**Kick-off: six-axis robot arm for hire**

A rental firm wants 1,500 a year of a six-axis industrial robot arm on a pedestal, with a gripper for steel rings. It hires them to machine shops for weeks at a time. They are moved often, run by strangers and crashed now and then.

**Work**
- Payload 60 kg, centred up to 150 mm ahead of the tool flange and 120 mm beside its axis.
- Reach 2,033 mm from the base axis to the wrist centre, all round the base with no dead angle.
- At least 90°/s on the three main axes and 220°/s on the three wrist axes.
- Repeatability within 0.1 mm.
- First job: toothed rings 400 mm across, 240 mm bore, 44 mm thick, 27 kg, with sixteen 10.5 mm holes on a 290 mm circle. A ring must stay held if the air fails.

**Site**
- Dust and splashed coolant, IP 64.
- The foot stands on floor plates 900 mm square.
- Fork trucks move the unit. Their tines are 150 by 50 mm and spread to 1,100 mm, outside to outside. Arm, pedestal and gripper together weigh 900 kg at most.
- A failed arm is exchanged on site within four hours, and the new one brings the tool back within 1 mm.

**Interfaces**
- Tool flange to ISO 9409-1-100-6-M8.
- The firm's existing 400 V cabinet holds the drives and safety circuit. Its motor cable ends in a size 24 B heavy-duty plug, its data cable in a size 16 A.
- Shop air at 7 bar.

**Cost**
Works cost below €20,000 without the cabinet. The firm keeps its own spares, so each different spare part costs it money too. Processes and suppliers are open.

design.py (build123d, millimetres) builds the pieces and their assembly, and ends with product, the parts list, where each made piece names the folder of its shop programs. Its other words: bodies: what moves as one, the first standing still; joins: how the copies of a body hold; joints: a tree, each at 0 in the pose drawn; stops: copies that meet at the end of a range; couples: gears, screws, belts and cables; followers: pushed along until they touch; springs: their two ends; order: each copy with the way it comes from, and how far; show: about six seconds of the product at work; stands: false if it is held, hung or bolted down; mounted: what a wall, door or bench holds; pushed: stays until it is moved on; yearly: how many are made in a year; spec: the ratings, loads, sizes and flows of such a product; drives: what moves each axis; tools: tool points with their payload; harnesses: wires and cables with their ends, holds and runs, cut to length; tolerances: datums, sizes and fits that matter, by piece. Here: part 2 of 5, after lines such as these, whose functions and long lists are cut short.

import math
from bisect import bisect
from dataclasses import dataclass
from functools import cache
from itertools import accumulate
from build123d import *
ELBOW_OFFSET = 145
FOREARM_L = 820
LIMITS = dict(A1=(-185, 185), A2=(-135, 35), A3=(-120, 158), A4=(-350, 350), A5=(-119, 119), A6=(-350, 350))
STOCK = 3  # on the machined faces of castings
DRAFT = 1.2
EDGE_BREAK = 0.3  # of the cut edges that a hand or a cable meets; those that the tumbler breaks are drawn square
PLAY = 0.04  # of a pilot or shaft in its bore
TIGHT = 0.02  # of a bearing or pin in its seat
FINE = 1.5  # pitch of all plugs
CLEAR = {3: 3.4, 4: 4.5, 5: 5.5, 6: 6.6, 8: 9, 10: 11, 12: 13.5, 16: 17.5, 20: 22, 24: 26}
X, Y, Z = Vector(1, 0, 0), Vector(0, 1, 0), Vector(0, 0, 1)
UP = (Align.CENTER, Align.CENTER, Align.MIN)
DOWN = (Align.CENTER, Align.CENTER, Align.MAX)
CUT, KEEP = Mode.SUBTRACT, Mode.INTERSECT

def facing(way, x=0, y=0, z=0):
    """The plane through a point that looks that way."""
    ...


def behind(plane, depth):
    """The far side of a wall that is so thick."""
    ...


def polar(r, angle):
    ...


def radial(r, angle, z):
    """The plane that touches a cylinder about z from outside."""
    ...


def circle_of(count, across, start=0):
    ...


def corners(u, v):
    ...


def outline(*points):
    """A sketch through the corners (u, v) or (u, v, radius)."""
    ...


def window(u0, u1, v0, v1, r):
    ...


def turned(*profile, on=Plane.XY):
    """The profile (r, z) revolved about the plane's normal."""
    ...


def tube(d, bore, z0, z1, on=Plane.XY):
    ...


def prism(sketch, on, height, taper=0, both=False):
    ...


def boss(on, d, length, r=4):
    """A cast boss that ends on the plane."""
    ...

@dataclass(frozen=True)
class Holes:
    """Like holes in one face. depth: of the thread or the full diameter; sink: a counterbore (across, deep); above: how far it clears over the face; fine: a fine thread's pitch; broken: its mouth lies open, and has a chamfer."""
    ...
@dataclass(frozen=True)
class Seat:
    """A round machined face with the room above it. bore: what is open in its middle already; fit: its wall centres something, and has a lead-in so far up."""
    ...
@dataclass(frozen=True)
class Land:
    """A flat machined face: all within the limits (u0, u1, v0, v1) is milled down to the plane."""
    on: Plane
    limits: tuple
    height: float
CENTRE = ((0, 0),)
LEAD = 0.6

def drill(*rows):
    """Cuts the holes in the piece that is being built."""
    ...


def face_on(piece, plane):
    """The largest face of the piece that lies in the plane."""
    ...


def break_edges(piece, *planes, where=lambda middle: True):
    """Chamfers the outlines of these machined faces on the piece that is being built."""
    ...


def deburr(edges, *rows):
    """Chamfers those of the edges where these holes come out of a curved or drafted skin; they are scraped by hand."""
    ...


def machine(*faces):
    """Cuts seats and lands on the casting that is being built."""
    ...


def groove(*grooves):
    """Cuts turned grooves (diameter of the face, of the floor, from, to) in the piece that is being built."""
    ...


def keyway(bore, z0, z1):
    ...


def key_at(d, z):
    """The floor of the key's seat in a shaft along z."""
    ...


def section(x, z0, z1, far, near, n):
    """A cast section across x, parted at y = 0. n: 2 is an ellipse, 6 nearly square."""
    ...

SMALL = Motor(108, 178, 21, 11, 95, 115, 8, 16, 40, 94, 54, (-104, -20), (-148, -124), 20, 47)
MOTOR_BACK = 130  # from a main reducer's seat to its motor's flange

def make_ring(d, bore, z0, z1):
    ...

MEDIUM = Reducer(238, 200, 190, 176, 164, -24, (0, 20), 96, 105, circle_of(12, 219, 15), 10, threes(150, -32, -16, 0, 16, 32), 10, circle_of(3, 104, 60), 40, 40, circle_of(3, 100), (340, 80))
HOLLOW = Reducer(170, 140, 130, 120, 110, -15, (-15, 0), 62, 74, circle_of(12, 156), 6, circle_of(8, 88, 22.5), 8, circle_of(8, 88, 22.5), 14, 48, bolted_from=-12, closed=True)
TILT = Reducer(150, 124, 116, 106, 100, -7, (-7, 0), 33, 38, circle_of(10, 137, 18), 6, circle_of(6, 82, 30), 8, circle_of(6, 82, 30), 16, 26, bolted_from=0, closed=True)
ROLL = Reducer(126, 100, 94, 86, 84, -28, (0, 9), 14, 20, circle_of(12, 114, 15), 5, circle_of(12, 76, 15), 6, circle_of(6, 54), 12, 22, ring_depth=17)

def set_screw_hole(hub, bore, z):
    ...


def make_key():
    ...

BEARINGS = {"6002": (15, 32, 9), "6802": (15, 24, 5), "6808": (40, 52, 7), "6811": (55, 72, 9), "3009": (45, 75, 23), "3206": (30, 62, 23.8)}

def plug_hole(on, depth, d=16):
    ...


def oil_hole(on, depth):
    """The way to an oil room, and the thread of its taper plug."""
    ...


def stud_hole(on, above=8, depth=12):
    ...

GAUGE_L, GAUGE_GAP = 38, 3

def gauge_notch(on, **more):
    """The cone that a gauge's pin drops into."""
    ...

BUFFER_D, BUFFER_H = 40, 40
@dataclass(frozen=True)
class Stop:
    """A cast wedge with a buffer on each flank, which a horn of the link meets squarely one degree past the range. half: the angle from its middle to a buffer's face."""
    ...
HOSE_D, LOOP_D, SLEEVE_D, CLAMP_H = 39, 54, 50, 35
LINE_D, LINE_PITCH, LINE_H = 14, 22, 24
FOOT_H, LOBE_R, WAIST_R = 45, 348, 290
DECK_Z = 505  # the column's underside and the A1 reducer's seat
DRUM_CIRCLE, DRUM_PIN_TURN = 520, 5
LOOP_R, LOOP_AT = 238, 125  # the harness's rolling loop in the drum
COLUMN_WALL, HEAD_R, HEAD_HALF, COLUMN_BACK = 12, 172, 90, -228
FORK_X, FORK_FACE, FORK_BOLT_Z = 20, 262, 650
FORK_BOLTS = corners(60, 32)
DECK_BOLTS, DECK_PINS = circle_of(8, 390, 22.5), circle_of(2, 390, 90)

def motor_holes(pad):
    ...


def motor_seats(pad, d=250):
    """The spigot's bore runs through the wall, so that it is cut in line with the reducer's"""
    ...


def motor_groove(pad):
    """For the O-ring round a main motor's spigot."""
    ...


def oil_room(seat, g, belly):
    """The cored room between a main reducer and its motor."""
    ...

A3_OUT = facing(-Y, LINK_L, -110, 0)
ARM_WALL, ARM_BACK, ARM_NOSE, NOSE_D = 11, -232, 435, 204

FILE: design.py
ARM_ROWS = [(-245, -50, 256, 62, 62, 8), (-155, -80, 258, 68, 70, 7), (-65, -108, 260, 76, 80, 5.5), (25, -116, 260, 84, 88, 4.2),
            (115, -84, 259, 91, 92, 3.2), (205, -22, 256, 98, 99, 2.5), (295, 26, 253, 105, 105, 2.1), (385, 38, 252, 107, 107, 2)]  # x, bottom, top, far side, near side, fullness
A3_SEAT = facing(-Y, y=A3_OUT.origin.Y)
A3_PAD = behind(A3_SEAT, MOTOR_BACK)
A4_SEAT = facing(X, ARM_NOSE, 0, ELBOW_OFFSET)
REAR_SPAN = 128  # centres of the 480 mm belts
A6_PAD = facing(-X, ARM_BACK, 0, ELBOW_OFFSET)
SLIDE_T, SLIDE_TRAVEL, SLIDE_BOLTS = 10, 2.5, corners(40, 63)  # the A4 and A5 motors stand on plates that slide so far each way, to fit and tighten their belts
A5_PAD = facing(-X, ARM_BACK + SLIDE_T, 0, ELBOW_OFFSET - REAR_SPAN)
A4_PAD = facing(-X, -170, REAR_SPAN, ELBOW_OFFSET)
WRIST_PADS = (A4_PAD, A5_PAD, A6_PAD)
REAR_BEARING_X, SHIELD_SEAT = -98, 17
REAR_BEARING = Seat(facing(-X, REAR_BEARING_X, 0, ELBOW_OFFSET), BEARINGS["3009"][1] - TIGHT, BEARINGS["3009"][2], 67)
REAR_LEAD_IN = Seat(REAR_BEARING.on.offset(REAR_BEARING.height), REAR_BEARING.d + 0.6, 3, 67)
ARM_PORTS = [facing(side * Y, 245, side * 104, 80) for side in (-1, 1)]
A3_STOP = Stop(A3_SEAT, 162, 19, 24, 11)  # 19 kN at the drive's peak, 250 J in a crash
BELT_PORTS = [plug_hole(facing(Z, -140, 103, 217), 28, 30), plug_hole(facing(Y, -194, 62, 52), 12, 30)]  # each belt is plucked through its port, to set its tension by its note
ARM_EARTH = Holes(Plane(A6_PAD.location * Pos(36, -80)), CENTRE, 5, 10, tapped=True)
A3_DRAIN = Holes(facing(-Z, 0, -36, -139), CENTRE, 16, 25, tapped=True, through=True, fine=FINE)
GUIDE_HOLES = [stud_hole(facing(Z, x, 0, z)) for x, z in ((-195, 255), (270, 251))]
PURGE_HOLE = stud_hole(facing(Z, 120, LINE_PITCH, 255), depth=20)  # purge air at 0.1 bar keeps dust out of the arm
TIE_HOLES = [stud_hole(facing(Y, 10, 78, 190), 12), stud_hole(facing(Z, -140, 136, 216))]
STUD_RIB_H, STUD_RIBS = 18, [(-30, 0, -9, 9), (0, 110, -9, 9), (-9, 9, 0, 90)]  # each stud's boss is fed along a rib, from rear wall, nose and hub
ARM_FACES = [Seat(A3_SEAT, 246, STOCK, MEDIUM.body - 8), Seat(A3_SEAT.offset(-26), MEDIUM.body, 26, MEDIUM.body - 8, 26),
             Land(A3_PAD, (-95, 95, -95, 95), 8), motor_seats(A3_PAD)[1],
             Land(A6_PAD, (-85, 85, -135, 220), 7), Land(A4_PAD, (-58, 90, -100, 100), 8), Land(A5_PAD, (-90, 90, -75, 100), SLIDE_T),
             Seat(A6_PAD.offset(-SHIELD_SEAT), SMALL.spigot, SHIELD_SEAT, SMALL.spigot - 8, SHIELD_SEAT), REAR_BEARING,
             Seat(A4_SEAT, 220, 8, 150), Seat(A4_SEAT.offset(-24), HOLLOW.flange, 24, HOLLOW.flange - 10, 24), motor_groove(A3_PAD)]
NOSE_BOLTS = circle_of(12, 188, 15)
WRIST_MOTOR_HOLES = [Holes(A4_PAD, SLIDE_BOLTS, 6, 16, tapped=True), Holes(A5_PAD, SLIDE_BOLTS, 6, 16, tapped=True), Holes(A6_PAD, SMALL.bolts, SMALL.screw, 16, tapped=True)]
SLIDE_HOLES = Holes(Plane.XY.offset(SLIDE_T), SMALL.bolts, SMALL.screw, SLIDE_T, tapped=True, through=True)
HUB_TOOLING = Holes(A3_SEAT.offset(-18), (polar(130, 248), polar(130, 292), (REAR_BEARING_X - 4, 227)), 8.5, 166, through=True)  # tooling holes
LUG_TOOLING = Holes(A4_PAD.offset(-36), [(76, v) for v in (-45, -15, 15, 45)], 8.5, 24, through=True)
ARM_PASSAGE = Holes(ARM_PORTS[0], CENTRE, SLEEVE_D, 2 * ARM_PORTS[1].origin.Y, through=True)
ARM_PIN = MEDIUM.pin_hole(A3_SEAT)
ARM_HOLES = [MEDIUM.case_holes(A3_SEAT, 22), motor_holes(A3_PAD), *WRIST_MOTOR_HOLES, Holes(A4_SEAT, NOSE_BOLTS, 6, 15, tapped=True), *A3_STOP.holes, *BELT_PORTS, *GUIDE_HOLES, *TIE_HOLES, PURGE_HOLE,
             ARM_PASSAGE, A3_DRAIN, ARM_EARTH, ARM_PIN, HUB_TOOLING, LUG_TOOLING]


def arm_body(wall=0):
    return Solid.make_loft([section(x, z0 + wall, z1 - wall, far - wall, near - wall, n) for x, z0, z1, far, near, n in ARM_ROWS])


def between(x0, x1, half, on=Plane.XY):
    """All from x0 to x1 as cast: its ends have draft from the parting out to half."""
    lean = half * math.tan(math.radians(1.5))
    return prism(outline((x0 - lean, 0), (x0 + lean, -2 * half), (x1 - lean, -2 * half), (x1 + lean, 0), (x1 - lean, 2 * half), (x0 + lean, 2 * half)), on, 400, both=True)


def arm_recesses(wall=0):
    """The A3 motor's recess, and the channel under the top edge."""
    a = 97 + wall
    return [prism(window(-a, a, -a, a, 24 + wall), A3_PAD.offset(STOCK - wall), 100, -1.5),
            prism(window(-195 - wall, -25 + wall, 216 - wall, 238 + wall, 8 + wall), facing(-Y, y=wall - 40), 60, -3)]


@cache
def arm_skin():
    x, z = A4_PAD.origin.X, ELBOW_OFFSET
    with BuildPart() as lobe:  # the A4 belt's case
        extrude(facing(Y, z=z) * window(x - 7, x + 64, -77, 77, 6), 192, taper=DRAFT)
        fillet(lobe.edges().group_by(Axis.Y)[-1], 1.5)
        extrude(facing(Y, y=190, z=z) * window(x + 38, x + 56, -56, 56, 4), 26, taper=2)  # tooling lug
    with BuildPart() as p:
        add(arm_body())
        add(tube(NOSE_D, 0, -70, 10, A4_SEAT))
        add(between(ARM_BACK - STOCK, ARM_NOSE + STOCK, 105), mode=KEEP)
        add(turned((0, STOCK), (121, STOCK), (122, -18), (137, -18, 6), (140, -110), (138, -175, 25), (0, -175), on=A3_SEAT))
        add(lobe.part)
        add([boss(port, 64, 60) for port in ARM_PORTS])
        add(A3_STOP.wedge(-55, 141, 190))
        add(arm_recesses(), mode=CUT)
    return p.part


@cache
def arm_rooms():
    x, z = A4_PAD.origin.X, ELBOW_OFFSET
    with BuildPart() as p:
        add(arm_body(ARM_WALL))
        add(between(ARM_BACK + 23, 360, 40), mode=KEEP)
        extrude(facing(X, x + 13, 0, z) * window(0, REAR_SPAN + 48, -48, 48, 40), 34)
        with Locations((REAR_BEARING_X - 9, 0, 180)):  # bearing wall
            Box(32, 200, 240, mode=CUT)
        extrude(Plane(A3_STOP.frame).offset(-54) * window(110, 200, -50, 50, 15), 50, mode=CUT)  # the wall is thick under the stop
        add(tube(252, 0, -230, 0, A3_SEAT), mode=CUT)
        add(arm_recesses(9), mode=CUT)
        add(tube(SLEEVE_D + 18, 0, -220, 10, ARM_PORTS[0]), mode=CUT)
        for h, rib in zip((*GUIDE_HOLES, TIE_HOLES[0]), STUD_RIBS):
            add(tube(2.8 * h.d, 0, -h.depth - 16, 5, h.on), mode=CUT)
            extrude(h.on.offset(-STUD_RIB_H) * window(*rib, 4), STUD_RIB_H + 5, mode=CUT)
        add([tube(56, 0, -260, -100, A6_PAD), tube(BEARINGS["3009"][1] - 2 * STOCK, 0, -145, -100, A6_PAD)])
        add(tube(HOLLOW.flange - 2 * STOCK, 0, -90, 10, A4_SEAT))
        add([tube(SMALL.spigot - 2 * STOCK, 0, -30, 10, pad) for pad in WRIST_PADS])
    r, end = SLEEVE_D / 2 - STOCK, ARM_PORTS[1].origin.Y
    return [p.part, oil_room(A3_SEAT, MEDIUM, 116), turned((0, -end - 25), (r - 2, -end - 25), (r, -end), (r, end), (r - 2, end + 25), (0, end + 25), on=facing(Y, *ARM_PORTS[1].origin - Y * end))]


def make_arm_housing():
    with BuildPart() as p:
        add(arm_skin())
        for room in arm_rooms():
            add(room, mode=CUT)
        machine(*ARM_FACES, REAR_LEAD_IN)
        break_edges(p.part, A4_SEAT)
        break_edges(p.part, A4_PAD, where=lambda middle: middle.Y > REAR_SPAN)
        break_edges(p.part, A5_PAD, where=lambda middle: middle.Z < A5_PAD.origin.Z)
        fillet(face_on(p.part, A6_PAD).outer_wire().edges().filter_by(GeomType.BSPLINE), EDGE_BREAK)
        r = face_on(p.part, A3_SEAT).outer_wire().radius - EDGE_BREAK
        add(turned((r - 1, 1), (r + 1, -1), (r + 1, 1), on=A3_SEAT), mode=CUT)
        drill(*ARM_HOLES)
        deburr([e for e in p.edges() if e.is_closed], *BELT_PORTS, HUB_TOOLING, LUG_TOOLING)
    return p.part


def make_motor_slide(turn):
    with BuildPart() as p:
        with BuildSketch():
            RectangleRounded(SMALL.side, 144, 5)
            Circle(SMALL.spigot / 2 + 0.2, mode=CUT)
            with Locations(*SLIDE_BOLTS):
                SlotCenterToCenter(2 * SLIDE_TRAVEL, 7.5, turn, mode=CUT)
        extrude(amount=SLIDE_T)
        drill(SLIDE_HOLES)
    return p.part


# ---------------------------------------------------------------- wrist fork, its covers and the tilting housing; the wrist centre at the origin
FORK_HALF, CHEEK_R, BULGE_R, GAP_HALF, GAP_ROOT = 92, 62, 85, 52, -145
FORK_SEAT = facing(-X, ARM_NOSE + HOLLOW.face - FOREARM_L)
FORK_BACK = FORK_SEAT.origin.X - 3
A5_SPAN, A6_SPAN = 249, 229  # centres of the 670 and 630 mm belts
CROSS_AXES = [facing(Y, -A5_SPAN), facing(-Y, -A6_SPAN), facing(-Y)]  # from each mitre pair's apex outward
CARTRIDGE_D, CARTRIDGE_SEAT, CARTRIDGE_BOLTS = 58, 82, circle_of(4, 70, 45)
A5_SEAT = facing(-Y, y=80)
A6_SEAT = facing(X, 128)
MITRE_END = 42  # from the apex to the bearing behind a mitre gear
COVER_BOLTS = tuple((x, z) for x in (-288, -180, -76) for z in (-45, 45))
ROLLER_BOLT = (-128, 19)
GAUGE_R = 80
WRIST_GAUGES = [facing(X, FORK_BACK - 2 + GAUGE_L, 0, GAUGE_R), facing(Y, 94, FORK_HALF)]  # in their notches at A4 0 and A5 0
# Two oil rooms, each half full of gear oil ISO VG 150, with a filler above and a drain below: the fork with the A4 reducer, and the tilting housing with the A5 and A6 reducers
FORK_OIL = [oil_hole(facing(side * Z, -204, 0, side * 71), 24) for side in (1, -1)]
TILT_OIL = [oil_hole(facing(side * Z, z=side * 60), 34) for side in (1, -1)]
CHEEKS = [facing(side * Y, y=side * FORK_HALF) for side in (-1, 1)]
GASKET_T, COVER_H, COVER_WALL = 1, 28, 4
PINION_BEARING = BEARINGS["3206"][2]
FORK_FACES = [*[Land(cheek, (-345, 110, -105, 105), 6) for cheek in CHEEKS],
              *[f for axis in CROSS_AXES for f in (Seat(axis.offset(CARTRIDGE_SEAT), 82, 10, 48), Seat(axis.offset(48), CARTRIDGE_D, 34, 50, 34))],
              Seat(behind(A5_SEAT, 0), TILT.flange + 2, 12, TILT.body - 8), Seat(behind(A5_SEAT, -32), TILT.body, 32, TILT.body - 8, 32),
              Land(FORK_SEAT.offset(3), (-115, 115, -100, 100), 6), Seat(FORK_SEAT, HOLLOW.out, 3, 54, 3), Seat(FORK_SEAT.offset(-PINION_BEARING), 62 - TIGHT, PINION_BEARING, 54, PINION_BEARING)]
NOSE_BEARING = Seat(facing(-X, MITRE_END + 9 - A6_SPAN), 32 - TIGHT, 9)
NOSE_RELIEF = Seat(NOSE_BEARING.on.offset(-3), 26, 3)
# The tilting housing's flare meets a buffer squarely one degree past each end of the range; both stand on a wedge cast in the fork's throat
FLARE, A5_WEDGE_HALF = (Vector(84, 0, 50), Vector(110, 0, 63)), 23
FLARE_FACE = Plane(FLARE[0], FLARE[1] - FLARE[0], Y.cross(FLARE[1] - FLARE[0]))
A5_FLANK = Plane(Rot(0, LIMITS["A5"][0] - 1, 0) * FLARE_FACE.location * Pos(BUFFER_D / 2 + 2, 0, -BUFFER_H))
A5_STOP_HOLES = [Holes(Plane(Rot(turn, 0, 0) * A5_FLANK.location), CENTRE, 10, 17, tapped=True) for turn in (0, 180)]
WRIST_FORK_HOLES = [Holes(FORK_SEAT, HOLLOW.out_at, 8, 16, tapped=True), TILT.case_holes(behind(A5_SEAT, 0), 15), *[Holes(cheek, COVER_BOLTS, 5, 13, tapped=True) for cheek in CHEEKS],
                    *[Holes(axis.offset(CARTRIDGE_SEAT), CARTRIDGE_BOLTS, 5, 12, tapped=True) for axis in CROSS_AXES], *[Holes(cheek, (ROLLER_BOLT,), 8, 18, tapped=True) for cheek in CHEEKS],
                    *[Holes(on, CENTRE, 8, wall, tapped=True, through=True) for on, wall in ((behind(WRIST_GAUGES[0], GAUGE_L - 2), GAUGE_L - 2), (WRIST_GAUGES[1], 26))], *FORK_OIL[0], *FORK_OIL[1], *A5_STOP_HOLES]


def cheek_outline(r, back=FORK_BACK, inset=0, corner=18):
    """A strap with a round end; on the far side the end swells round the A5 reducer."""
    with BuildSketch() as s:
        h = CHEEK_R - inset
        add(outline((0, h), (back + inset, h, corner - inset), (back + inset, -h, corner - inset), (0, -h)))
        Circle(r - inset)
        if r > CHEEK_R:
            fillet([v for v in s.vertices() if -r < v.X < 0], 20 + inset)
    return s.sketch


def fork_gap():
    """The room between the cheeks, less the wedge of the A5 stop."""
    tip, root = (A5_FLANK.origin + A5_FLANK.x_dir * s for s in (-A5_FLANK.origin.Z / A5_FLANK.x_dir.Z, BUFFER_D))
    with BuildPart() as wedge:
        extrude(Plane.XZ * outline((tip.X, 0, 15), (root.X, root.Z), (root.X, -root.Z)), GAP_HALF, both=True)
        add(between(-A5_WEDGE_HALF, A5_WEDGE_HALF, root.Z, Plane.YZ), mode=KEEP)
    with BuildPart() as p:
        add(prism(window(GAP_ROOT, 200, -GAP_HALF, GAP_HALF, 30), Plane.XY, 100, -DRAFT, both=True))
        add(wedge.part, mode=CUT)
        fillet(p.edges(Select.NEW), 3)
    return p.part


@cache
def wrist_fork_skin():
    with BuildPart() as p:
        extrude(Plane.XZ * cheek_outline(CHEEK_R, FORK_BACK - 40), 100, both=True)
        extrude(facing(Y, y=40) * cheek_outline(BULGE_R, FORK_BACK - 40), 60)
        add(turned((0, FORK_BACK - 10), (83, FORK_BACK - 10), (81, -280, 80), (70, -215, 200), (70, -150, 30), (56, -112), (0, -112), on=facing(X)))
        seat, floor = WRIST_GAUGES[0].origin.X, Plane.XY.offset(GAUGE_R - 9)
        extrude(floor * window(FORK_BACK - 10, seat + 5, -10, 10, 3), 19, taper=3)  # lugs of the two gauges
        extrude(floor * window(seat, seat + 70, -16, 16, 4), 30, taper=-DRAFT, mode=CUT)
        add(prism(window(70, 102, FORK_HALF - 26, 100, 3), Plane.XY, 11, DRAFT, both=True))
        add(between(FORK_BACK - STOCK, 120, 85, Plane.XZ), mode=KEEP)
        add(between(-FORK_HALF - STOCK, FORK_HALF + STOCK, 85, Plane.YZ), mode=KEEP)
        add(fork_gap(), mode=CUT)
    return p.part


@cache
def wrist_fork_rooms():
    with BuildPart() as p:
        extrude(facing(X, -286) * window(-56, 56, -48, 48, 30), 286 + MITRE_END - A6_SPAN)
        fillet(p.edges().group_by(Axis.X)[0] + p.edges().group_by(Axis.X)[-1], 6)
        add(tube(56, 0, -40, 12, FORK_SEAT))
        add([tube(CARTRIDGE_D - 2 * STOCK, 0, 40, 100, axis) for axis in CROSS_AXES[:2]])
    a, b = CARTRIDGE_D / 2 - STOCK, TILT.body / 2 - STOCK
    return [p.part, turned((0, -100), (a, -100), (a, -30), (b, 30), (b, 100), (0, 100), on=facing(Y))]


def make_wrist_fork():
    with BuildPart() as p:
        add(wrist_fork_skin())
        cheek = p.edges().filter_by_position(Axis.Y, -GAP_HALF - 3, -GAP_HALF).filter_by_position(Axis.X, -CHEEK_R, CHEEK_R)
        chamfer([e for e in cheek if abs(e.center().Z) > CHEEK_R / 2], EDGE_BREAK)  # the near cheek's inner edge is fettled by hand
        add(wrist_fork_rooms(), mode=CUT)
        machine(*FORK_FACES, NOSE_BEARING, NOSE_RELIEF)
        break_edges(p.part, *CHEEKS, FORK_FACES[10].on)
        drill(*WRIST_FORK_HOLES)
        deburr(p.edges(), *[thread for _, thread in FORK_OIL])
    return p.part


COVER_HOLES = Holes(Plane.XY.offset(COVER_H), COVER_BOLTS, CLEAR[5], COVER_H, through=True, sink=(10, 8), broken=True)


def cover_room(r):
    with BuildPart() as p:
        extrude(Plane.XY.offset(-2) * cheek_outline(r, inset=COVER_WALL + 1), COVER_H + 2 - COVER_WALL, taper=2)
        fillet(p.edges().group_by(Axis.Z)[-1], 8)
        for x, z in COVER_BOLTS:
            extrude(Plane.XY.offset(-2) * window(x - 8, x + 8, *sorted((z * 0.82, z * 1.6)), 7), COVER_H, taper=-2, mode=CUT)
    return p.part


def cover_skin(r):
    with BuildPart() as p:
        extrude(Plane.XY.offset(-2) * cheek_outline(r), COVER_H + 2, taper=2)
        fillet(p.edges().group_by(Axis.Z)[-1], 11)
    return p.part


COVER_RIM = Land(facing(-Z), (-340, 110, -105, 105), 2)


def make_wrist_cover(r):
    with BuildPart() as p:
        add(cover_skin(r))
        add(cover_room(r), mode=CUT)
        machine(COVER_RIM)
        drill(COVER_HOLES)
    return p.part


def gasket_outline(r):
    with BuildSketch() as s:
        add(cheek_outline(r))
        add(cheek_outline(r, inset=7), mode=CUT)
        for x, z in COVER_BOLTS:
            add(window(x - 8, x + 8, *sorted((z * 0.84, z * 1.34)), 4))
        with Locations(*COVER_BOLTS):
            Circle(CLEAR[5] / 2, mode=CUT)
    return s.sketch


def make_gasket(r):
    with BuildPart() as p:
        extrude(gasket_outline(r), GASKET_T)
    return p.part


TILT_OUT = facing(Y, y=A5_SEAT.origin.Y - TILT.face)
TILT_SIDE = facing(-Y, y=-49)
A6_RELIEF = Seat(A6_SEAT.offset(-13), ROLL.body + 2, 13, 90)  # the case's O-ring passes the union screw's hole untouched, and seals behind it
A6_PILOT = 17
TILT_FACES = [Seat(TILT_OUT.offset(3), 132, 8), Seat(TILT_OUT, TILT.out, 3, 0, 3), Seat(TILT_SIDE, 132, 6, 60), Seat(TILT_SIDE.offset(-17), 72 - TIGHT, 17, 64, 17),
              Seat(A6_SEAT, 140, 6, 90), Seat(A6_RELIEF.on.offset(-A6_PILOT), ROLL.body, A6_PILOT, 58, A6_PILOT)]
TORQUE_POINT = Holes(facing(Y, 119, 61), CENTRE, 6, 11.5, tapped=True, through=True, sink=(14, 0), above=3)
A5_NOTCH = gauge_notch(WRIST_GAUGES[1].offset(-GAUGE_L), sink=(10, 0), above=6)
A6_SETTING = Holes(facing(-Y, 119, -63), CENTRE, 6, 8, reamed=True)  # at A6 0 a two-pin setting gauge enters this hole and its twin in the tool flange
TILT_HOLES = [Holes(TILT_OUT, TILT.out_at, 8, 14, tapped=True), ROLL.case_holes(A6_SEAT, 12), Holes(TILT_OUT, CENTRE, 20, 22, through=True), TORQUE_POINT, A5_NOTCH, A6_SETTING, *TILT_OIL[0], *TILT_OIL[1]]


@cache
def tilting_skin():
    with BuildPart() as p:
        add(turned((0, -54), (60, -54, 7), (60, 50, 7), (0, 50), on=facing(Y)))
        add(between(-52, 48, 60, Plane.YZ), mode=KEEP)
        add(turned((0, 0), (44, 0), (47, 60, 100), *[(end.Z, end.X, 20) for end in FLARE], (FLARE[1].Z, 135), (0, 135), on=facing(X)))
        add(between(-80, A6_SEAT.origin.X + STOCK, FLARE[1].Z, Plane.XZ), mode=KEEP)
    return p.part


@cache
def tilting_room():
    with BuildPart() as p:
        add(turned((0, -20), (29, -20, 12), (29, 20), (33, 26), (33, 75), (0, 75), on=facing(-Y)))
        add(turned((0, 0), (28, 0), (28, 60), (34, 92), (47, 102, 4), (47, 155), (0, 155), on=facing(X)))
    return p.part


def make_tilting_housing():
    with BuildPart() as p:
        add(tilting_skin())
        add(tilting_room(), mode=CUT)
        machine(*TILT_FACES, A6_RELIEF)
        drill(*TILT_HOLES)
    return p.part


# ---------------------------------------------------------------- drum, connector box and A1 stop
DRUM_R, DRUM_T, DRUM_TOP = 280, 6, 350  # its wall carries the A1 stop
BOX_BACK, BOX_NEAR, BOX_FAR, BOX_LOW, BOX_HIGH, BOX_T, BOX_TOP_T = -378, -180, 95, 52, 325, 5, 15
BOX_TOP = BOX_HIGH + BOX_TOP_T
# The box is welded tight to the drum; the motor cables and the resolver cables leave it by a sealed transit each
TRANSIT_D, TRANSIT_WALL, TRANSIT_L = 50, 3, 28
TRANSIT_HOLE, TRANSIT_AT = TRANSIT_D + 2 * TRANSIT_WALL + 1, ((175, 250), (176, 150))
TRANSITS = [radial(DRUM_R + 4 - TRANSIT_L, *at) for at in TRANSIT_AT]
TRANSIT_BORES = (32, 20)
BREATHER = Holes(Plane((-335, -125, 0), X, -Z), CENTRE, 12, BOX_T, tapped=True, through=True, fine=FINE)
LID = facing(-Y, -294, BOX_NEAR, 204)
LID_SIZE, LID_T, LID_WINDOW, LID_BOLTS = (144, 168), 8, (110, 140), corners(63, 76)
BOARD_SIZE, BOARD_T, BOARD_BOLTS, SPACER_H = (100, 130), 1.6, (*corners(45, 60), (45, 0), (-45, 0)), 8
LID_SEAT = LID.offset(GASKET_T)
BOARD = behind(LID_SEAT, SPACER_H)
DATA_PLUG, RESOLVER_PLUGS = (37, -42), [(-31, 19 * (2.5 - k)) for k in range(6)]
DATA_PINS = ("+24V", "GND", "RS485_A", "RS485_B")
PANEL = facing(-X, BOX_BACK, -18, 250)
PANEL_SIZE, PANEL_T, PANEL_WINDOW, PANEL_BOLTS = (200, 148), 5, (166, 114), (*corners(91, 65), (0, 65), (0, -65))
PANEL_SEAT, PANEL_INLET = PANEL.offset(GASKET_T), facing(Z, 43, 0, PANEL_T)
MOTOR_INLET, DATA_INLET = Plane(PANEL_SEAT.location * PANEL_INLET.location), facing(-X, BOX_BACK, -146, 210)
# Cut-out and screws of the bulkhead housings: Han 24 B, M4 on 130 x 32; Han 16 A, M3 on 86 x 17.5
INLETS = [((36, 108), Holes(PANEL_INLET, corners(16, 65), 4, PANEL_T, tapped=True, through=True)), ((24, 73), Holes(DATA_INLET, corners(8.75, 43), 3, BOX_T, tapped=True, through=True))]
EARTH_POINT = Holes(facing(-Y, -335, BOX_FAR - BOX_T, 150), CENTRE, 5, BOX_T, tapped=True, through=True)  # opposite the lid
LOCK_WASHER_T, LUG_EYE_T = 0.6, 1
BOX_HOLES = [*[Holes(on, at, 5, BOX_T, tapped=True, through=True) for on, at in ((LID, LID_BOLTS), (PANEL, PANEL_BOLTS))], EARTH_POINT, INLETS[1][1]]
BOX_WINDOWS = [(PANEL, PANEL_WINDOW), (DATA_INLET, INLETS[1][0])]
LID_HOLES = [Holes(Plane.XY.offset(LID_T), LID_BOLTS, CLEAR[5], LID_T, through=True), Holes(facing(-Z), BOARD_BOLTS, 3, 4.5, tapped=True)]
LUG_T = 8
DRUM_LUG_PIN = Holes(Plane.XY.offset(LUG_T), (polar(DRUM_CIRCLE / 2, DRUM_PIN_TURN),), 12.03, LUG_T, through=True, reamed=True)
PIVOT_Z, PIVOT_D, PIVOT_L, WING_Z, WING_T = 361, 20, 55, 395, 10
LEVER_T, CHEEK_T, CHEEK_HALF, WAVE_H = 30, 12, 22, 2.5
STOP_PIN_X, STOP_PIN_TOP, STOP_SWING, HEEL = -316, 486, 33, 66
LEVER = facing(X, STOP_PIN_X, 0, PIVOT_Z)
CHEEK_XS = (STOP_PIN_X - LEVER_T / 2 - WAVE_H - CHEEK_T, STOP_PIN_X + LEVER_T / 2 + PLAY)
A1_BUFFERS, A1_STUD_L = ((-352, 57), (-352, -57)), 7
BOX_TOP_HOLES = Holes(facing(Z, z=BOX_TOP_T), A1_BUFFERS, 8, A1_STUD_L + 0.5, tapped=True)  # blind, so that the box stays tight
WING_BOLTS = Holes(facing(Y, y=WING_Z - PIVOT_Z), ((38, 0), (-38, 0)), 8, 13, tapped=True)
WING_HOLE = 24  # half its length, round the foot of the pin
LEVER_BORE = Seat(Plane.XY.offset(-LEVER_T / 2), PIVOT_D + 0.1, LEVER_T)
CHEEK_HOLE = Holes(facing(-Z), CENTRE, PIVOT_D, CHEEK_T, through=True, reamed=True)


def shell(r, t, z0, z1, start, end):
    with BuildPart() as p:
        revolve(Plane.XZ.rotated((0, 0, start)) * outline((r - t, z0), (r, z0), (r, z1), (r - t, z1)), Axis.Z, end - start)
    return p.part


def make_drum():
    r, inner = TRANSIT_HOLE / 2, DRUM_R - DRUM_T
    with BuildPart() as p:
        add(tube(2 * DRUM_R, 2 * inner, FOOT_H, DRUM_TOP))
        for at in TRANSIT_AT:  # cut before rolling, so they flare outward
            for out in (-4, 16):
                with BuildSketch(radial(inner + out, *at)):
                    Ellipse(r, r * (1 + (out - 1.5) / inner))
            loft(mode=CUT)
    return p.part


def make_transit(bore):
    """Split rubber insert with an earthing foil; its screws swell it in the sleeve. Its holes for the single cables are drawn as one"""
    with BuildPart() as p:
        add(turned((bore / 2, 0, 3), (TRANSIT_D / 2 + 1, 0), (TRANSIT_D / 2 + 1, TRANSIT_L), (bore / 2, TRANSIT_L, 3)))
    return p.part


def make_breather():
    with BuildPart() as p:
        Cylinder(6, 8, align=DOWN)
        with BuildSketch():
            RegularPolygon(8.5, 6, major_radius=False)
        extrude(amount=4)
        add(turned((0, 4), (8, 4), (8, 12, 2), (0, 12)))
    return p.part


def make_drum_lug():
    r = DRUM_CIRCLE / 2
    with BuildPart() as p:
        with BuildSketch():
            add(window(r - 16, DRUM_R + 10, -20, 42, 6))
            Circle(DRUM_R - DRUM_T, mode=KEEP)
            with Locations((r, 0)):
                Circle(5, mode=CUT)
        extrude(amount=LUG_T)
        drill(DRUM_LUG_PIN)
    return p.part


def on_drum(y):
    return -math.sqrt(DRUM_R ** 2 - y ** 2)


def make_box_wall():
    t, near, far = BOX_T, on_drum(BOX_NEAR + BOX_T), on_drum(BOX_FAR - BOX_T)
    with BuildPart() as p:
        extrude(Plane.XY.offset(BOX_LOW) * outline((near, BOX_NEAR), (near, BOX_NEAR + t), (BOX_BACK + t, BOX_NEAR + t, t), (BOX_BACK + t, BOX_FAR - t, t), (far, BOX_FAR - t),
                                                   (far, BOX_FAR), (BOX_BACK, BOX_FAR, 2 * t), (BOX_BACK, BOX_NEAR, 2 * t)), BOX_HIGH - BOX_LOW)
        for on, size in [(LID, LID_WINDOW), *BOX_WINDOWS]:
            with BuildSketch(on):
                RectangleRounded(*size, 3)
            extrude(amount=-t, mode=CUT)
        drill(*BOX_HOLES)
    return p.part


def box_plan():
    with BuildSketch() as s:
        add(outline((on_drum(BOX_NEAR), BOX_NEAR), (on_drum(BOX_FAR), BOX_FAR), (BOX_BACK, BOX_FAR, 2 * BOX_T), (BOX_BACK, BOX_NEAR, 2 * BOX_T)))
        Circle(DRUM_R + 0.05, mode=CUT)
    return s.sketch


def make_box_floor():
    with BuildPart() as p:
        extrude(box_plan(), BOX_T)
        drill(BREATHER)
    return p.part


def make_box_top():
    with BuildPart() as p:
        extrude(box_plan(), BOX_TOP_T)
        with Locations(*[(x + CHEEK_T / 2, 0) for x in CHEEK_XS]):  # the stop's cheeks pass through, and are welded from below
            Box(CHEEK_T + 0.2, 2 * CHEEK_HALF + 0.2, BOX_TOP_T, align=UP, mode=CUT)
        drill(BOX_TOP_HOLES)
    return p.part


def make_box_lid():
    with BuildPart() as p:
        with BuildSketch():
            RectangleRounded(*LID_SIZE, 4)
        extrude(amount=LID_T)
        drill(*LID_HOLES)
    return p.part


def make_inlet_panel():
    with BuildPart() as p:
        with BuildSketch():
            RectangleRounded(*PANEL_SIZE, 4)
            with Locations((PANEL_INLET.origin.X, 0)):
                RectangleRounded(*INLETS[0][0], 3, mode=CUT)
            with Locations(*PANEL_BOLTS):
                Circle(CLEAR[5] / 2, mode=CUT)
        extrude(amount=PANEL_T)
        drill(INLETS[0][1])
    return p.part


LID_GASKET, PANEL_GASKET = (LID_SIZE, LID_WINDOW, LID_BOLTS), (PANEL_SIZE, PANEL_WINDOW, PANEL_BOLTS)


def box_gasket_outline(size, opening, bolts):
    with BuildSketch() as s:
        RectangleRounded(*size, 4)
        RectangleRounded(*opening, 3, mode=CUT)
        with Locations(*bolts):
            Circle(CLEAR[5] / 2, mode=CUT)
    return s.sketch


def make_box_gasket(sizes):
    with BuildPart() as p:
        extrude(box_gasket_outline(*sizes), GASKET_T)
    return p.part


def resolver_pins(axis):
    """Each pair lies across the plug; two axes share a driver."""
    bridge = (axis + 1) // 2
    return f"EXC{bridge}_P", f"SIN{axis}_P", f"COS{axis}_P", f"TEMP{axis}_IN", "SCREEN", f"EXC{bridge}_N", f"SIN{axis}_N", f"COS{axis}_N", "GND"


def make_resolver_board():
    with BuildPart() as p:
        with BuildSketch():
            Rectangle(*BOARD_SIZE)
            with Locations(*BOARD_BOLTS):
                Circle(1.6, mode=CUT)
        extrude(amount=BOARD_T)
    return p.part


SPACER_HOLE = Holes(Plane.XY, CENTRE, 3, 6, tapped=True, through=True)


def make_board_spacer():
    with BuildPart() as p:
        with BuildSketch():
            RegularPolygon(2.75, 6, major_radius=False)
        extrude(amount=-SPACER_H)
        Cylinder(1.5, SPACER_H + 4, align=DOWN)
        drill(SPACER_HOLE)
    return p.part


INLET_H, INLET_FOOT, INSERT_L = 27, 5, 14


def make_inlet(k, width, length, height):
    """A heavy-duty bulkhead housing with its gasket and contact insert."""
    cut_out, screws = INLETS[k]
    with BuildPart() as p:
        with BuildSketch():
            RectangleRounded(width, 2 * screws.at[0][1] + 10, 4)
        extrude(amount=INLET_FOOT)
        with BuildSketch():
            RectangleRounded(width, length, 5)
        extrude(amount=height)
        with BuildSketch():
            RectangleRounded(cut_out[0] - 2, cut_out[1] - 2, 3)
        extrude(amount=-INSERT_L)
        drill(Holes(Plane.XY.offset(INLET_FOOT), screws.at, CLEAR[screws.d], INLET_FOOT, through=True))
    return p.part


def make_plug_hood():
    """Han 24 B hood with its locking lever and two glands that point down."""
    with BuildPart() as p:
        extrude(Plane.YZ * outline((-59, 0), (59, 0), (59, 60, 5), (-48, 60, 6)), 21.5, both=True)
        fillet(p.edges().group_by(Axis.X)[0].filter_by_position(Axis.Z, 1, 70) + p.edges().group_by(Axis.X)[-1].filter_by_position(Axis.Z, 1, 70), 3)
        with BuildSketch(Plane.XY.offset(2)):
            add(window(-26, 26, -84, 20, 9))
            add(window(-21, 21, -78, 30, 5), mode=CUT)
        extrude(amount=8)
        with GridLocations(47.5, 1, 2, 1):  # the lever's cheeks
            Box(4.5, 22, 20)
        for u, z, d in ((-9, 48, 18), (9, 34, 20)):
            add(turned((0, 0), (d / 2, 0), (d / 2, 30, 3), (0, 30), on=facing(Y, u, 58, z)))
    return p.part


def make_stop_cheek():
    low, r = BOX_HIGH - 10 - PIVOT_Z, CHEEK_HALF
    with BuildPart() as p:
        extrude(outline((-r, low), (r, low), (r, r, r - 1), (-r, r, r - 1)), CHEEK_T)
        drill(CHEEK_HOLE)
    return p.part


def stop_forging():
    """Lever and pin in one, parted at z = 0."""
    slope, seat, r = math.radians(STOP_SWING + 2), WING_Z - PIVOT_Z, LEVER_T / 2
    keel, tip = (BOX_TOP - PIVOT_Z) / math.cos(slope), STOP_PIN_TOP - PIVOT_Z
    heel = keel + HEEL * math.tan(slope)
    with BuildPart() as p:
        add(prism(outline((0, keel, 30), (HEEL, heel, 6), (HEEL, seat + 2.5, 6), (-HEEL, seat + 2.5, 6), (-HEEL, heel, 6)), Plane.XY, r, 5, both=True))
        fillet(p.edges().group_by(Axis.Z)[0] + p.edges().group_by(Axis.Z)[-1], 2.5)
        add(turned((0, seat - 10), (r - 0.2, seat - 6), (r - 0.2, tip - 4, 5), (0, tip), on=facing(Y)))
        add(turned((0, seat), (r + 7, seat), (r - 0.2, seat + 9, 12), (r - 0.2, seat + 16), (0, seat + 16), on=facing(Y)) & prism(window(-30, 30, 0, 60, 2), Plane.XY, r - 2, both=True))
    return p.part


def make_stop_lever():
    with BuildPart() as p:
        add(stop_forging())
        with BuildSketch(WING_BOLTS.on):
            Rectangle(3 * HEEL, 2 * LEVER_T)
            Rectangle(2 * WING_HOLE - 2, 2 * LEVER_T, mode=CUT)
        extrude(amount=5, mode=CUT)
        machine(LEVER_BORE)
        drill(WING_BOLTS)
    return p.part


def make_stop_wing():
    with BuildPart() as p:
        with BuildSketch():
            add(window(-372, -291, -82, 82, 8))
            with Locations((STOP_PIN_X, 0)):
                RectangleRounded(LEVER_T + 2, 2 * WING_HOLE, 2, mode=CUT)
            with Locations(*[(STOP_PIN_X, y) for y, _ in WING_BOLTS.at]):
                Circle(5, mode=CUT)
        extrude(amount=WING_T)
    return p.part


# ---------------------------------------------------------------- deck, guard, junction box and fork pockets on the column
DECK_R, DECK_BORE, DECK_T = 327, 350, 15
DECK_LOW = DECK_Z - DECK_T
GUARD_R, GUARD_T, GUARD_LOW, GUARD_SEAM, GUARD_SWEEP, GUARD_GAP = 286, 2.5, 343, 30, 176, 0.2
GUARD_LUGS, GUARD_BOLT_Z = (14, 74, 166), 476
GUARD_HOLES = [Holes(radial(GUARD_R, a, GUARD_BOLT_Z), CENTRE, 10, GUARD_T + 1, through=True) for a in GUARD_LUGS]
GAUGE_AT, GAUGE_Z = GUARD_SEAM + 180, 364
NOTCH_BAR = radial(GUARD_R - LUG_T, GAUGE_AT, GAUGE_Z)  # welded to the deck between the guard's halves, it carries the A1 notch
A1_NOTCH = gauge_notch(Plane.XY.offset(LUG_T))
GUARD_LUG_HOLE = Holes(Plane.XY.offset(LUG_T), CENTRE, 8, LUG_T, tapped=True, through=True)
JUNCTION_BACK, JUNCTION_HALF, JUNCTION_TOP, JUNCTION_T, JUNCTION_LIP = -303, 97, 604, 2, (17, 55)  # the lip: long, half wide
JUNCTION_FRONT = COLUMN_BACK - 1
JUNCTION_BOLTS = ((-312, 40), (-312, -40))
JUNCTION_PORT = facing(-Y, -262, -JUNCTION_HALF, 542)
JUNCTION_HOLES = Holes(facing(-Z, z=DECK_Z), JUNCTION_BOLTS, CLEAR[5], JUNCTION_T, through=True)
DECK_CLAMP_R, DECK_CLAMP_AT = 284, -86
DECK_HOLES = [Holes(facing(-Z, z=DECK_LOW), DECK_BOLTS, CLEAR[8], DECK_T, through=True), Holes(facing(Z, z=DECK_Z), JUNCTION_BOLTS, 5, DECK_T, tapped=True, through=True),
              Holes(facing(Z, z=DECK_Z), (polar(LOOP_R, LOOP_AT), polar(DECK_CLAMP_R, DECK_CLAMP_AT)), 8, DECK_T, tapped=True, through=True),
              Holes(facing(-Z, z=DECK_LOW), DECK_PINS, 12.03, DECK_T, through=True, reamed=True)]

POCKET, POCKET_L, POCKET_Y, POCKET_Z = (180, 70, 5, 8), 240, 470, 681  # tube: wide, high, wall, corner
STRUT, STRUT_Z, FORK_PLATE_T = (60, 50, 5, 8), 679, 12
STRUT_L = POCKET_Y - POCKET[0] / 2 - FORK_FACE - FORK_PLATE_T


def deck_blank():
    with BuildPart() as p:
        with BuildSketch(Plane.XY.offset(DECK_LOW)):
            Circle(DECK_R)
            Circle(DECK_BORE / 2, mode=CUT)
            add(outline((-278, -45, 15), (-218, -45, 15), (-208, 93, 15), (-264, 93, 15), (-278, 40, 60)), mode=CUT)  # the harness rises here
        extrude(amount=DECK_T)
    return p.part


def make_deck():
    with BuildPart() as p:
        add(deck_blank())
        chamfer([e for e in p.edges().filter_by(Plane.XY) if math.hypot((e @ 0).X, (e @ 0).Y) > DECK_BORE / 2 + 1], EDGE_BREAK)
        drill(*DECK_HOLES)
    return p.part


def make_guard_half():
    with BuildPart() as p:
        add(shell(GUARD_R, GUARD_T, GUARD_LOW, DECK_LOW - 0.5, GUARD_GAP, GUARD_SWEEP - GUARD_GAP))
        chamfer(p.edges(), EDGE_BREAK)  # brushed before rolling
        drill(*GUARD_HOLES)
    return p.part


def make_lug(foot):
    with BuildPart() as p:
        extrude(outline((foot, -11), (foot, 11), (-12, 11, 5), (-12, -11, 5)), LUG_T)
        drill(GUARD_LUG_HOLE)
    return p.part


def make_guard_lug():
    return make_lug(DECK_LOW - GUARD_BOLT_Z)


def make_gauge_lug():
    return make_lug(GAUGE_Z - BOX_TOP)


def make_notch_bar():
    low, top = DRUM_TOP + 3 - GAUGE_Z, DECK_LOW - GAUGE_Z
    with BuildPart() as p:
        extrude(outline((low, -20, 2), (top, -20), (top, 20), (low, 20, 2)), LUG_T)
        drill(A1_NOTCH)
    return p.part


DOG_R, DOG_T, DOG_H = 299, 25, 42


def make_stop_dog():
    with BuildPart() as p:
        extrude(outline((-28, 0), (-8, -DOG_H, 3), (8, -DOG_H, 3), (28, 0)), DOG_T)
    return p.part


def make_junction_box():
    t, x0, x1, y, z0, z1 = JUNCTION_T, JUNCTION_BACK, JUNCTION_FRONT, JUNCTION_HALF, DECK_Z, JUNCTION_TOP
    gap = 2 * t + 0.5
    with BuildPart() as p:
        extrude(Plane.XY.offset(z0 + gap) * outline((x1, -y), (x1, t - y), (x0 + t, t - y, t), (x0 + t, y - t, t), (x1, y - t), (x1, y), (x0, y, 2 * t), (x0, -y, 2 * t)), z1 - z0 - 2 * gap)
        extrude(Plane.XZ * outline((x0, z0 + gap), (x0 + t, z0 + gap), (x0 + t, z1 - t, t), (x1, z1 - t), (x1, z1), (x0, z1, 2 * t)), y - gap, both=True)
        lip = x0 - JUNCTION_LIP[0]
        extrude(Plane.XZ * outline((lip, z0), (x0 + t, z0, 2 * t), (x0 + t, z0 + gap), (x0, z0 + gap), (x0, z0 + t, t), (lip, z0 + t)), JUNCTION_LIP[1], both=True)  # outward, to reach its screws
        add(tube(SLEEVE_D, 0, -t, 0, JUNCTION_PORT), mode=CUT)
        drill(JUNCTION_HOLES)
    return p.part


def make_box_tube(size, length):
    w, h, wall, r = size
    with BuildPart() as p:
        with BuildSketch():
            RectangleRounded(w, h, r)
            RectangleRounded(w - 2 * wall, h - 2 * wall, r - wall, mode=CUT)
        extrude(amount=length)
    return p.part


def make_fork_plate():
    with BuildPart() as p:
        with BuildSketch():
            add(window(-82, 82, -52, 62, 6))
            with Locations(*FORK_BOLTS):
                Circle(9, mode=CUT)
        extrude(amount=FORK_PLATE_T)
    return p.part


# ---------------------------------------------------------------- the wrist's drive train; z runs along each shaft
# The wrist is an exchangeable unit. Three connecting shafts float between splined hubs that have their own bearings, in the arm and in the wrist.
@dataclass(frozen=True)
class Belt:
    """cord: how far the pitch line lies over the pulley's tips."""
    pitch: float
    teeth: int
    width: float
    back: float
    cord: float

    @property
    def r(self):
        return self.teeth * self.pitch / math.tau - self.cord

    @property
    def rim(self):
        return self.width / 2 + 1


REAR_BELT, WRIST_BELT = Belt(8, 28, 12, 2.5, 0.69), Belt(5, 32, 16, 1.5, 0.61)  # HTD 8M, AT5
GROOVE_H, GROOVE_R, GROOVE_FLARE, GROOVE_TIP = 3.6, 2.6, 7, 1  # ISO 13050 H8M
RIM = REAR_BELT.rim
MOTOR_BELT_Z, MOTOR_SET_Z, WRIST_BELT_Z = 33, 18, 102
A4_BELT_X, A5_BELT_X = (pad.origin.X - SLIDE_T + MOTOR_BELT_Z for pad in (A4_PAD, A5_PAD))
MITRE_M, MITRE_TEETH, MITRE_FACE, MITRE_HUB, MITRE_KEY_Z, MITRE_SET_Z, BACKLASH = 2.5, 20, 19, 42, 31, 34, 0.12
MITRE_CONE = MITRE_M * MITRE_TEETH / math.sqrt(2)
SHIM_T = 0.5  # behind each mitre gear: 0.1 to 1, chosen for 0.2 to 0.3 of backlash
A5_APEX, A6_APEX = FOREARM_L - A5_SPAN, FOREARM_L - A6_SPAN
SPLINE_L, SPLINE_NECK, SPLINE_PLAY, FLOAT = 24, 9, 0.06, 0.8  # involute splines, module 1, 20 degrees, greased; size d has d - 2 teeth
A4_TUBE = (35, 27, -92, ARM_NOSE - 45)  # outside, bore of its ends, and the two hubs' faces
A5_TUBE = (25, 17, -141, ARM_NOSE - 18)
A6_SHAFT = (15, 0, -167, ARM_NOSE + 8)
LONG_SHAFTS = {"A4": A4_TUBE, "A5": A5_TUBE, "A6": A6_SHAFT}
SHAFT_WALL, END_COLLAR, END_PILOT = 2, 6, 10  # precision tubes; a splined end is laser-welded into each mouth, in a fixture
SLEEVE_L = 2 * SPLINE_L + 1
CROSS_COLLAR, CROSS_END, CROSS_KEYS = (MITRE_END + 9, 81), WRIST_BELT_Z + WRIST_BELT.rim - 0.3, (MITRE_KEY_Z, 101)
CROSS_HOLE = Holes(Plane.XY.offset(CROSS_END), CENTRE, 5, 12, tapped=True)
SEALS = {"Cross shaft seal": (20, 28, 6), "Trunnion seal": (CARTRIDGE_D, 72, 7), "A5 pinion seal": (30, 40, 7), "A6 pinion seal": (15, 22, 5)}


@dataclass(frozen=True)
class Hub:
    """A wheel or sleeve: its outside and inside (r, z) with z rising. bore: of its keyed seat; spline: size, from, to."""
    outside: tuple
    inside: tuple
    bore: float = 0
    belt: Belt = None
    set_screw: Holes = None
    spline: tuple = ()
    grooves: tuple = ()


def flanged(belt, side):
    r, rim = belt.r, belt.rim
    return [(r, -side * rim), (r, side * rim), (round(r + 3), side * rim), (round(r + 3), side * (rim + 2))][::side]


def bored(d, z0, z1):
    """The play is in the bore: hubs slide over shafts that are sized for their bearings."""
    r = (d + PLAY) / 2
    return (r + 0.4, z0), (r, z0 + 0.4), (r, z1 - 0.4), (r + 0.4, z1)


def journal(d, shoulder, end):
    """The seat of a bearing's inner ring, k6, with its lead-in."""
    r, way = (d + TIGHT / 2) / 2, 1 if end > shoulder else -1
    return ((r, shoulder), (r, end - way * LEAD), (r - LEAD, end))[::way]


def on_cone(s, h):
    """(r, z) at s along a mitre gear's pitch cone, h over it as measured at the heel."""
    return (s + h * s / MITRE_CONE) / math.sqrt(2), (s - h * s / MITRE_CONE) / math.sqrt(2)


def mitre_blank(nose, back):
    tip_r, tip_z = on_cone(MITRE_CONE, MITRE_M)
    return (tip_r * MITRE_FACE / tip_z, MITRE_FACE), (tip_r, tip_z), (MITRE_HUB / 2, tip_z + tip_r - MITRE_HUB / 2), (MITRE_HUB / 2, back - 2), (nose / 2, back - 2), (nose / 2, back)


WRIST_PULLEY = Hub(((10, -12), (10, -11), *flanged(WRIST_BELT, -1)), bored(15, -12, WRIST_BELT.rim), 15, WRIST_BELT)
MOTOR_PULLEY = Hub(((18, -21), (18, -9), *flanged(REAR_BELT, -1)), bored(16, -21, RIM), 16, REAR_BELT, set_screw_hole(36, 16, MOTOR_SET_Z - MOTOR_BELT_Z))
A4_CLIP, A4_END, A5_FRONT, A5_END = REAR_BEARING_X - A4_BELT_X, A4_TUBE[2] - A4_BELT_X, A4_BELT_X - RIM - A5_BELT_X, A5_TUBE[2] - A5_BELT_X
A4_PULLEY = Hub((*flanged(REAR_BELT, 1), (26, 9), (26, A4_CLIP - 23), *journal(45, A4_CLIP - 23, A4_END)),
                ((26.4, -RIM), (26 - TIGHT / 2, 0.4 - RIM), (26 - TIGHT / 2, 0), (24, 0), (24, RIM + 1), (18.5, RIM + 1), (18.5, A4_END - SPLINE_L), *bored(33, A4_END - SPLINE_L, A4_END)),
                belt=REAR_BELT, spline=(35, A4_END - SPLINE_L, A4_END), grooves=((45, 42.5, A4_CLIP, A4_CLIP + 1.85),))
A5_PULLEY = Hub((*journal(40, -9, -16), (21.5, -9), (21.5, -RIM), *flanged(REAR_BELT, 1), (21.5, 9), (21.5, A5_FRONT), *journal(40, A5_FRONT, A5_END)),
                ((17.6, -16), (17, -15.4), (17, A5_END - SPLINE_L), *bored(23, A5_END - SPLINE_L, A5_END)), belt=REAR_BELT, spline=(25, A5_END - SPLINE_L, A5_END))
COUPLING_END = A6_SHAFT[2] - ARM_BACK
COUPLING = Hub(((16, 7), (16, COUPLING_END)), (*bored(16, 7, COUPLING_END - SPLINE_L + 0.4)[:3], *bored(13, COUPLING_END - SPLINE_L, COUPLING_END)), 16,
               set_screw=set_screw_hole(32, 16, MOTOR_SET_Z), spline=(15, COUPLING_END - SPLINE_L, COUPLING_END))
SLEEVE = Hub(((9.5, 0), (10, 0.5), (10, SLEEVE_L - 0.5), (9.5, SLEEVE_L)), bored(13, 0, SLEEVE_L), spline=(15, 0, SLEEVE_L))
MITRE = Hub(mitre_blank(21, MITRE_END - SHIM_T), bored(15, MITRE_FACE, MITRE_END - SHIM_T), 15, set_screw=set_screw_hole(MITRE_HUB, 15, MITRE_SET_Z))
PINION_CLIP, PINION_END = A5_APEX - ARM_NOSE - HOLLOW.face, A5_APEX - A5_TUBE[3]
PINION_SEAT = (PINION_CLIP - PINION_BEARING - SHIM_T, PINION_CLIP + 16)
A5_PINION = Hub((*mitre_blank(38, PINION_SEAT[0]), *journal(30, *PINION_SEAT)[:2], (14.75, PINION_SEAT[1]), (14.75, PINION_END - 1), (14.25, PINION_END)),
                ((12.4, MITRE_FACE), (12 - TIGHT / 4, MITRE_FACE + 0.4), (12 - TIGHT / 4, MITRE_FACE + 5), (11, MITRE_FACE + 5), (11, MITRE_FACE + 11), (10, MITRE_FACE + 11), (10, 76), (11.5, 76), (11.5, PINION_END - 0.5), (12, PINION_END)),
                spline=(25, PINION_END - SPLINE_L, PINION_END), grooves=((30, 28.6, PINION_CLIP, PINION_CLIP + 1.6), (23, 26, PINION_END - SPLINE_L - 4, PINION_END - SPLINE_L)))
SHIELD_R, SHIELD_RIM, SHIELD_FACE = (SMALL.spigot - PLAY) / 2, SHIELD_SEAT - 0.2, A5_BELT_X - 9 - ARM_BACK  # z = 0 is the A6 motor's flange; the preload washer presses the shield on its spigot
SHIELD = (((SHIELD_R, 6), (SHIELD_R, SHIELD_RIM - LEAD), (SHIELD_R - LEAD, SHIELD_RIM), (32, SHIELD_RIM), (32, SHIELD_FACE)),
          ((22, 6), (22, SHIELD_FACE - 9), (26, SHIELD_FACE - 9), (26, SHIELD_FACE - 0.4), (26.4, SHIELD_FACE)), [])


def spline_corners(d, hub=False):
    """The outline of a splined shaft, or of the hole for it."""
    teeth, involute, pressure = d - 2, lambda a: math.tan(a) - a, math.radians(20)
    base, flank = teeth / 2 * math.cos(pressure), []
    for h in (-0.1, 0.5, 1.2) if hub else (-1.25, -0.2, 0.5, 1):
        r = teeth / 2 + h
        flank.append((r, math.degrees((math.pi / 2 - (not hub) * SPLINE_PLAY) / teeth + involute(pressure) - involute(math.acos(min(base / r, 1))))))
    flanks = [(r, -a) for r, a in flank] + flank[::-1]
    return [polar(r, 360 * k / teeth + a) for k in range(teeth) for r, a in flanks]


def pulley_teeth(belt):
    flare = math.radians(GROOVE_FLARE)
    apex = GROOVE_R - GROOVE_H - GROOVE_R / math.sin(flare)
    mouth = (1 - apex) * math.tan(flare)
    space = outline((apex, 0, GROOVE_R), (1, -mouth), (1, mouth)) if belt is REAR_BELT else outline((-1.1, -1.35), (1, -2.33), (1, 2.33), (-1.1, 1.35))
    with BuildSketch() as s:
        Circle(belt.r)
        with PolarLocations(belt.r, belt.teeth):
            add(space, mode=CUT)
        if belt is REAR_BELT:
            fillet([v for v in s.vertices() if Vector(v).length > belt.r - 0.01], GROOVE_TIP)
    return s.sketch


def make_hub(h):
    with BuildPart() as p:
        revolve(Plane.XZ * outline(*h.outside, *reversed(h.inside)), Axis.Z)
        groove(*h.grooves)
        if h.bore:
            keyway(h.bore, h.outside[0][1], h.outside[-1][1])
        if h.spline:
            d, z0, z1 = h.spline
            extrude(Plane.XY.offset(z0) * outline(*spline_corners(d, hub=True)), z1 - z0, mode=CUT)
        if h.belt:
            with BuildSketch():
                Circle(h.belt.r + 1)
                add(pulley_teeth(h.belt), mode=CUT)
            extrude(amount=h.belt.rim, both=True, mode=CUT)
        if h.set_screw:
            drill(h.set_screw)
    return p.part


def mitre_flank():
    """Four points (across, over the pitch cone) of a tooth space at the heel, from its root up: the involute of the back cone."""
    involute, pressure = lambda a: math.tan(a) - a, math.radians(20)
    base, points = MITRE_CONE * math.cos(pressure), []
    for r in (base, MITRE_CONE, MITRE_CONE + 1.2 * MITRE_M):
        half = (math.pi * MITRE_M / 2 + BACKLASH) / (2 * MITRE_CONE) - involute(pressure) + involute(math.acos(base / r))
        points.append((r * math.sin(half), r * math.cos(half) - MITRE_CONE))
    return [(points[0][0], -1.2 * MITRE_M), *points]


def make_mitre_gear(blank):
    ends = []
    for s in (22, 40):
        left, right = ([Vector(on_cone(s, h)[0], side * t * s / MITRE_CONE, on_cone(s, h)[1]) for t, h in mitre_flank()] for side in (1, -1))
        ends.append(Wire([Edge.make_line(right[0], left[0]), Edge.make_line(*left[:2]), Edge.make_three_point_arc(*left[1:]), Edge.make_line(left[3], right[3]),
                          Edge.make_three_point_arc(*right[:0:-1]), Edge.make_line(right[1], right[0])]))
    space = Solid.make_loft(ends, True)
    with BuildPart() as p:
        add(make_hub(blank))
        with PolarLocations(0, MITRE_TEETH, 180 / MITRE_TEETH):
            add(space, mode=CUT)
    return p.part


def key_seats(d, places):
    for z in places:
        add(key_at(d, z) * make_key(), mode=CUT)


def spline_end(d, shoulder, way):
    """The blank of a splined end."""
    return [(r, shoulder + way * z) for r, z in ((d / 2, SPLINE_L - 1), (d / 2 - 1, SPLINE_L))][::way]


def spline_neck(d, shoulder, way):
    """The groove that the hob runs out in."""
    return d, d - 4.7, *sorted((shoulder, shoulder + way * SPLINE_NECK))


def hob(d, shoulder, way):
    with BuildPart() as spaces:
        with BuildSketch(Plane.XY.offset(shoulder + way * SPLINE_NECK)):
            Circle(d / 2 + 1)
            add(outline(*spline_corners(d)), mode=CUT)
        extrude(amount=way * (SPLINE_L - SPLINE_NECK))
    return spaces.part


def tube_ends(back, front):
    return back + FLOAT + END_COLLAR, front - FLOAT - END_COLLAR


def make_long_shaft(d, bore, back, front):
    return make_ring(d, d - 2 * SHAFT_WALL, *tube_ends(back, front))


def shaft_end_blank(d, bore):
    pilot, foot = d / 2 - SHAFT_WALL - 0.1, -END_COLLAR - END_PILOT
    return Hub(((pilot - 0.5, foot), (pilot, foot + 0.5), (pilot, -END_COLLAR), (d / 2, -END_COLLAR), *spline_end(d, 0, 1)),
               bored(bore, foot, SPLINE_L) if bore else ((0, foot), (0, SPLINE_L)), grooves=(spline_neck(d, 0, 1),))


def make_shaft_end(d, bore):
    with BuildPart() as p:
        add(make_hub(shaft_end_blank(d, bore)))
        add(hob(d, 0, 1), mode=CUT)
    return p.part


STUB_BACK, STUB_COLLAR = A6_SHAFT[3] + SLEEVE_L + FLOAT - A6_APEX, A5_APEX - MITRE_FACE - A6_APEX
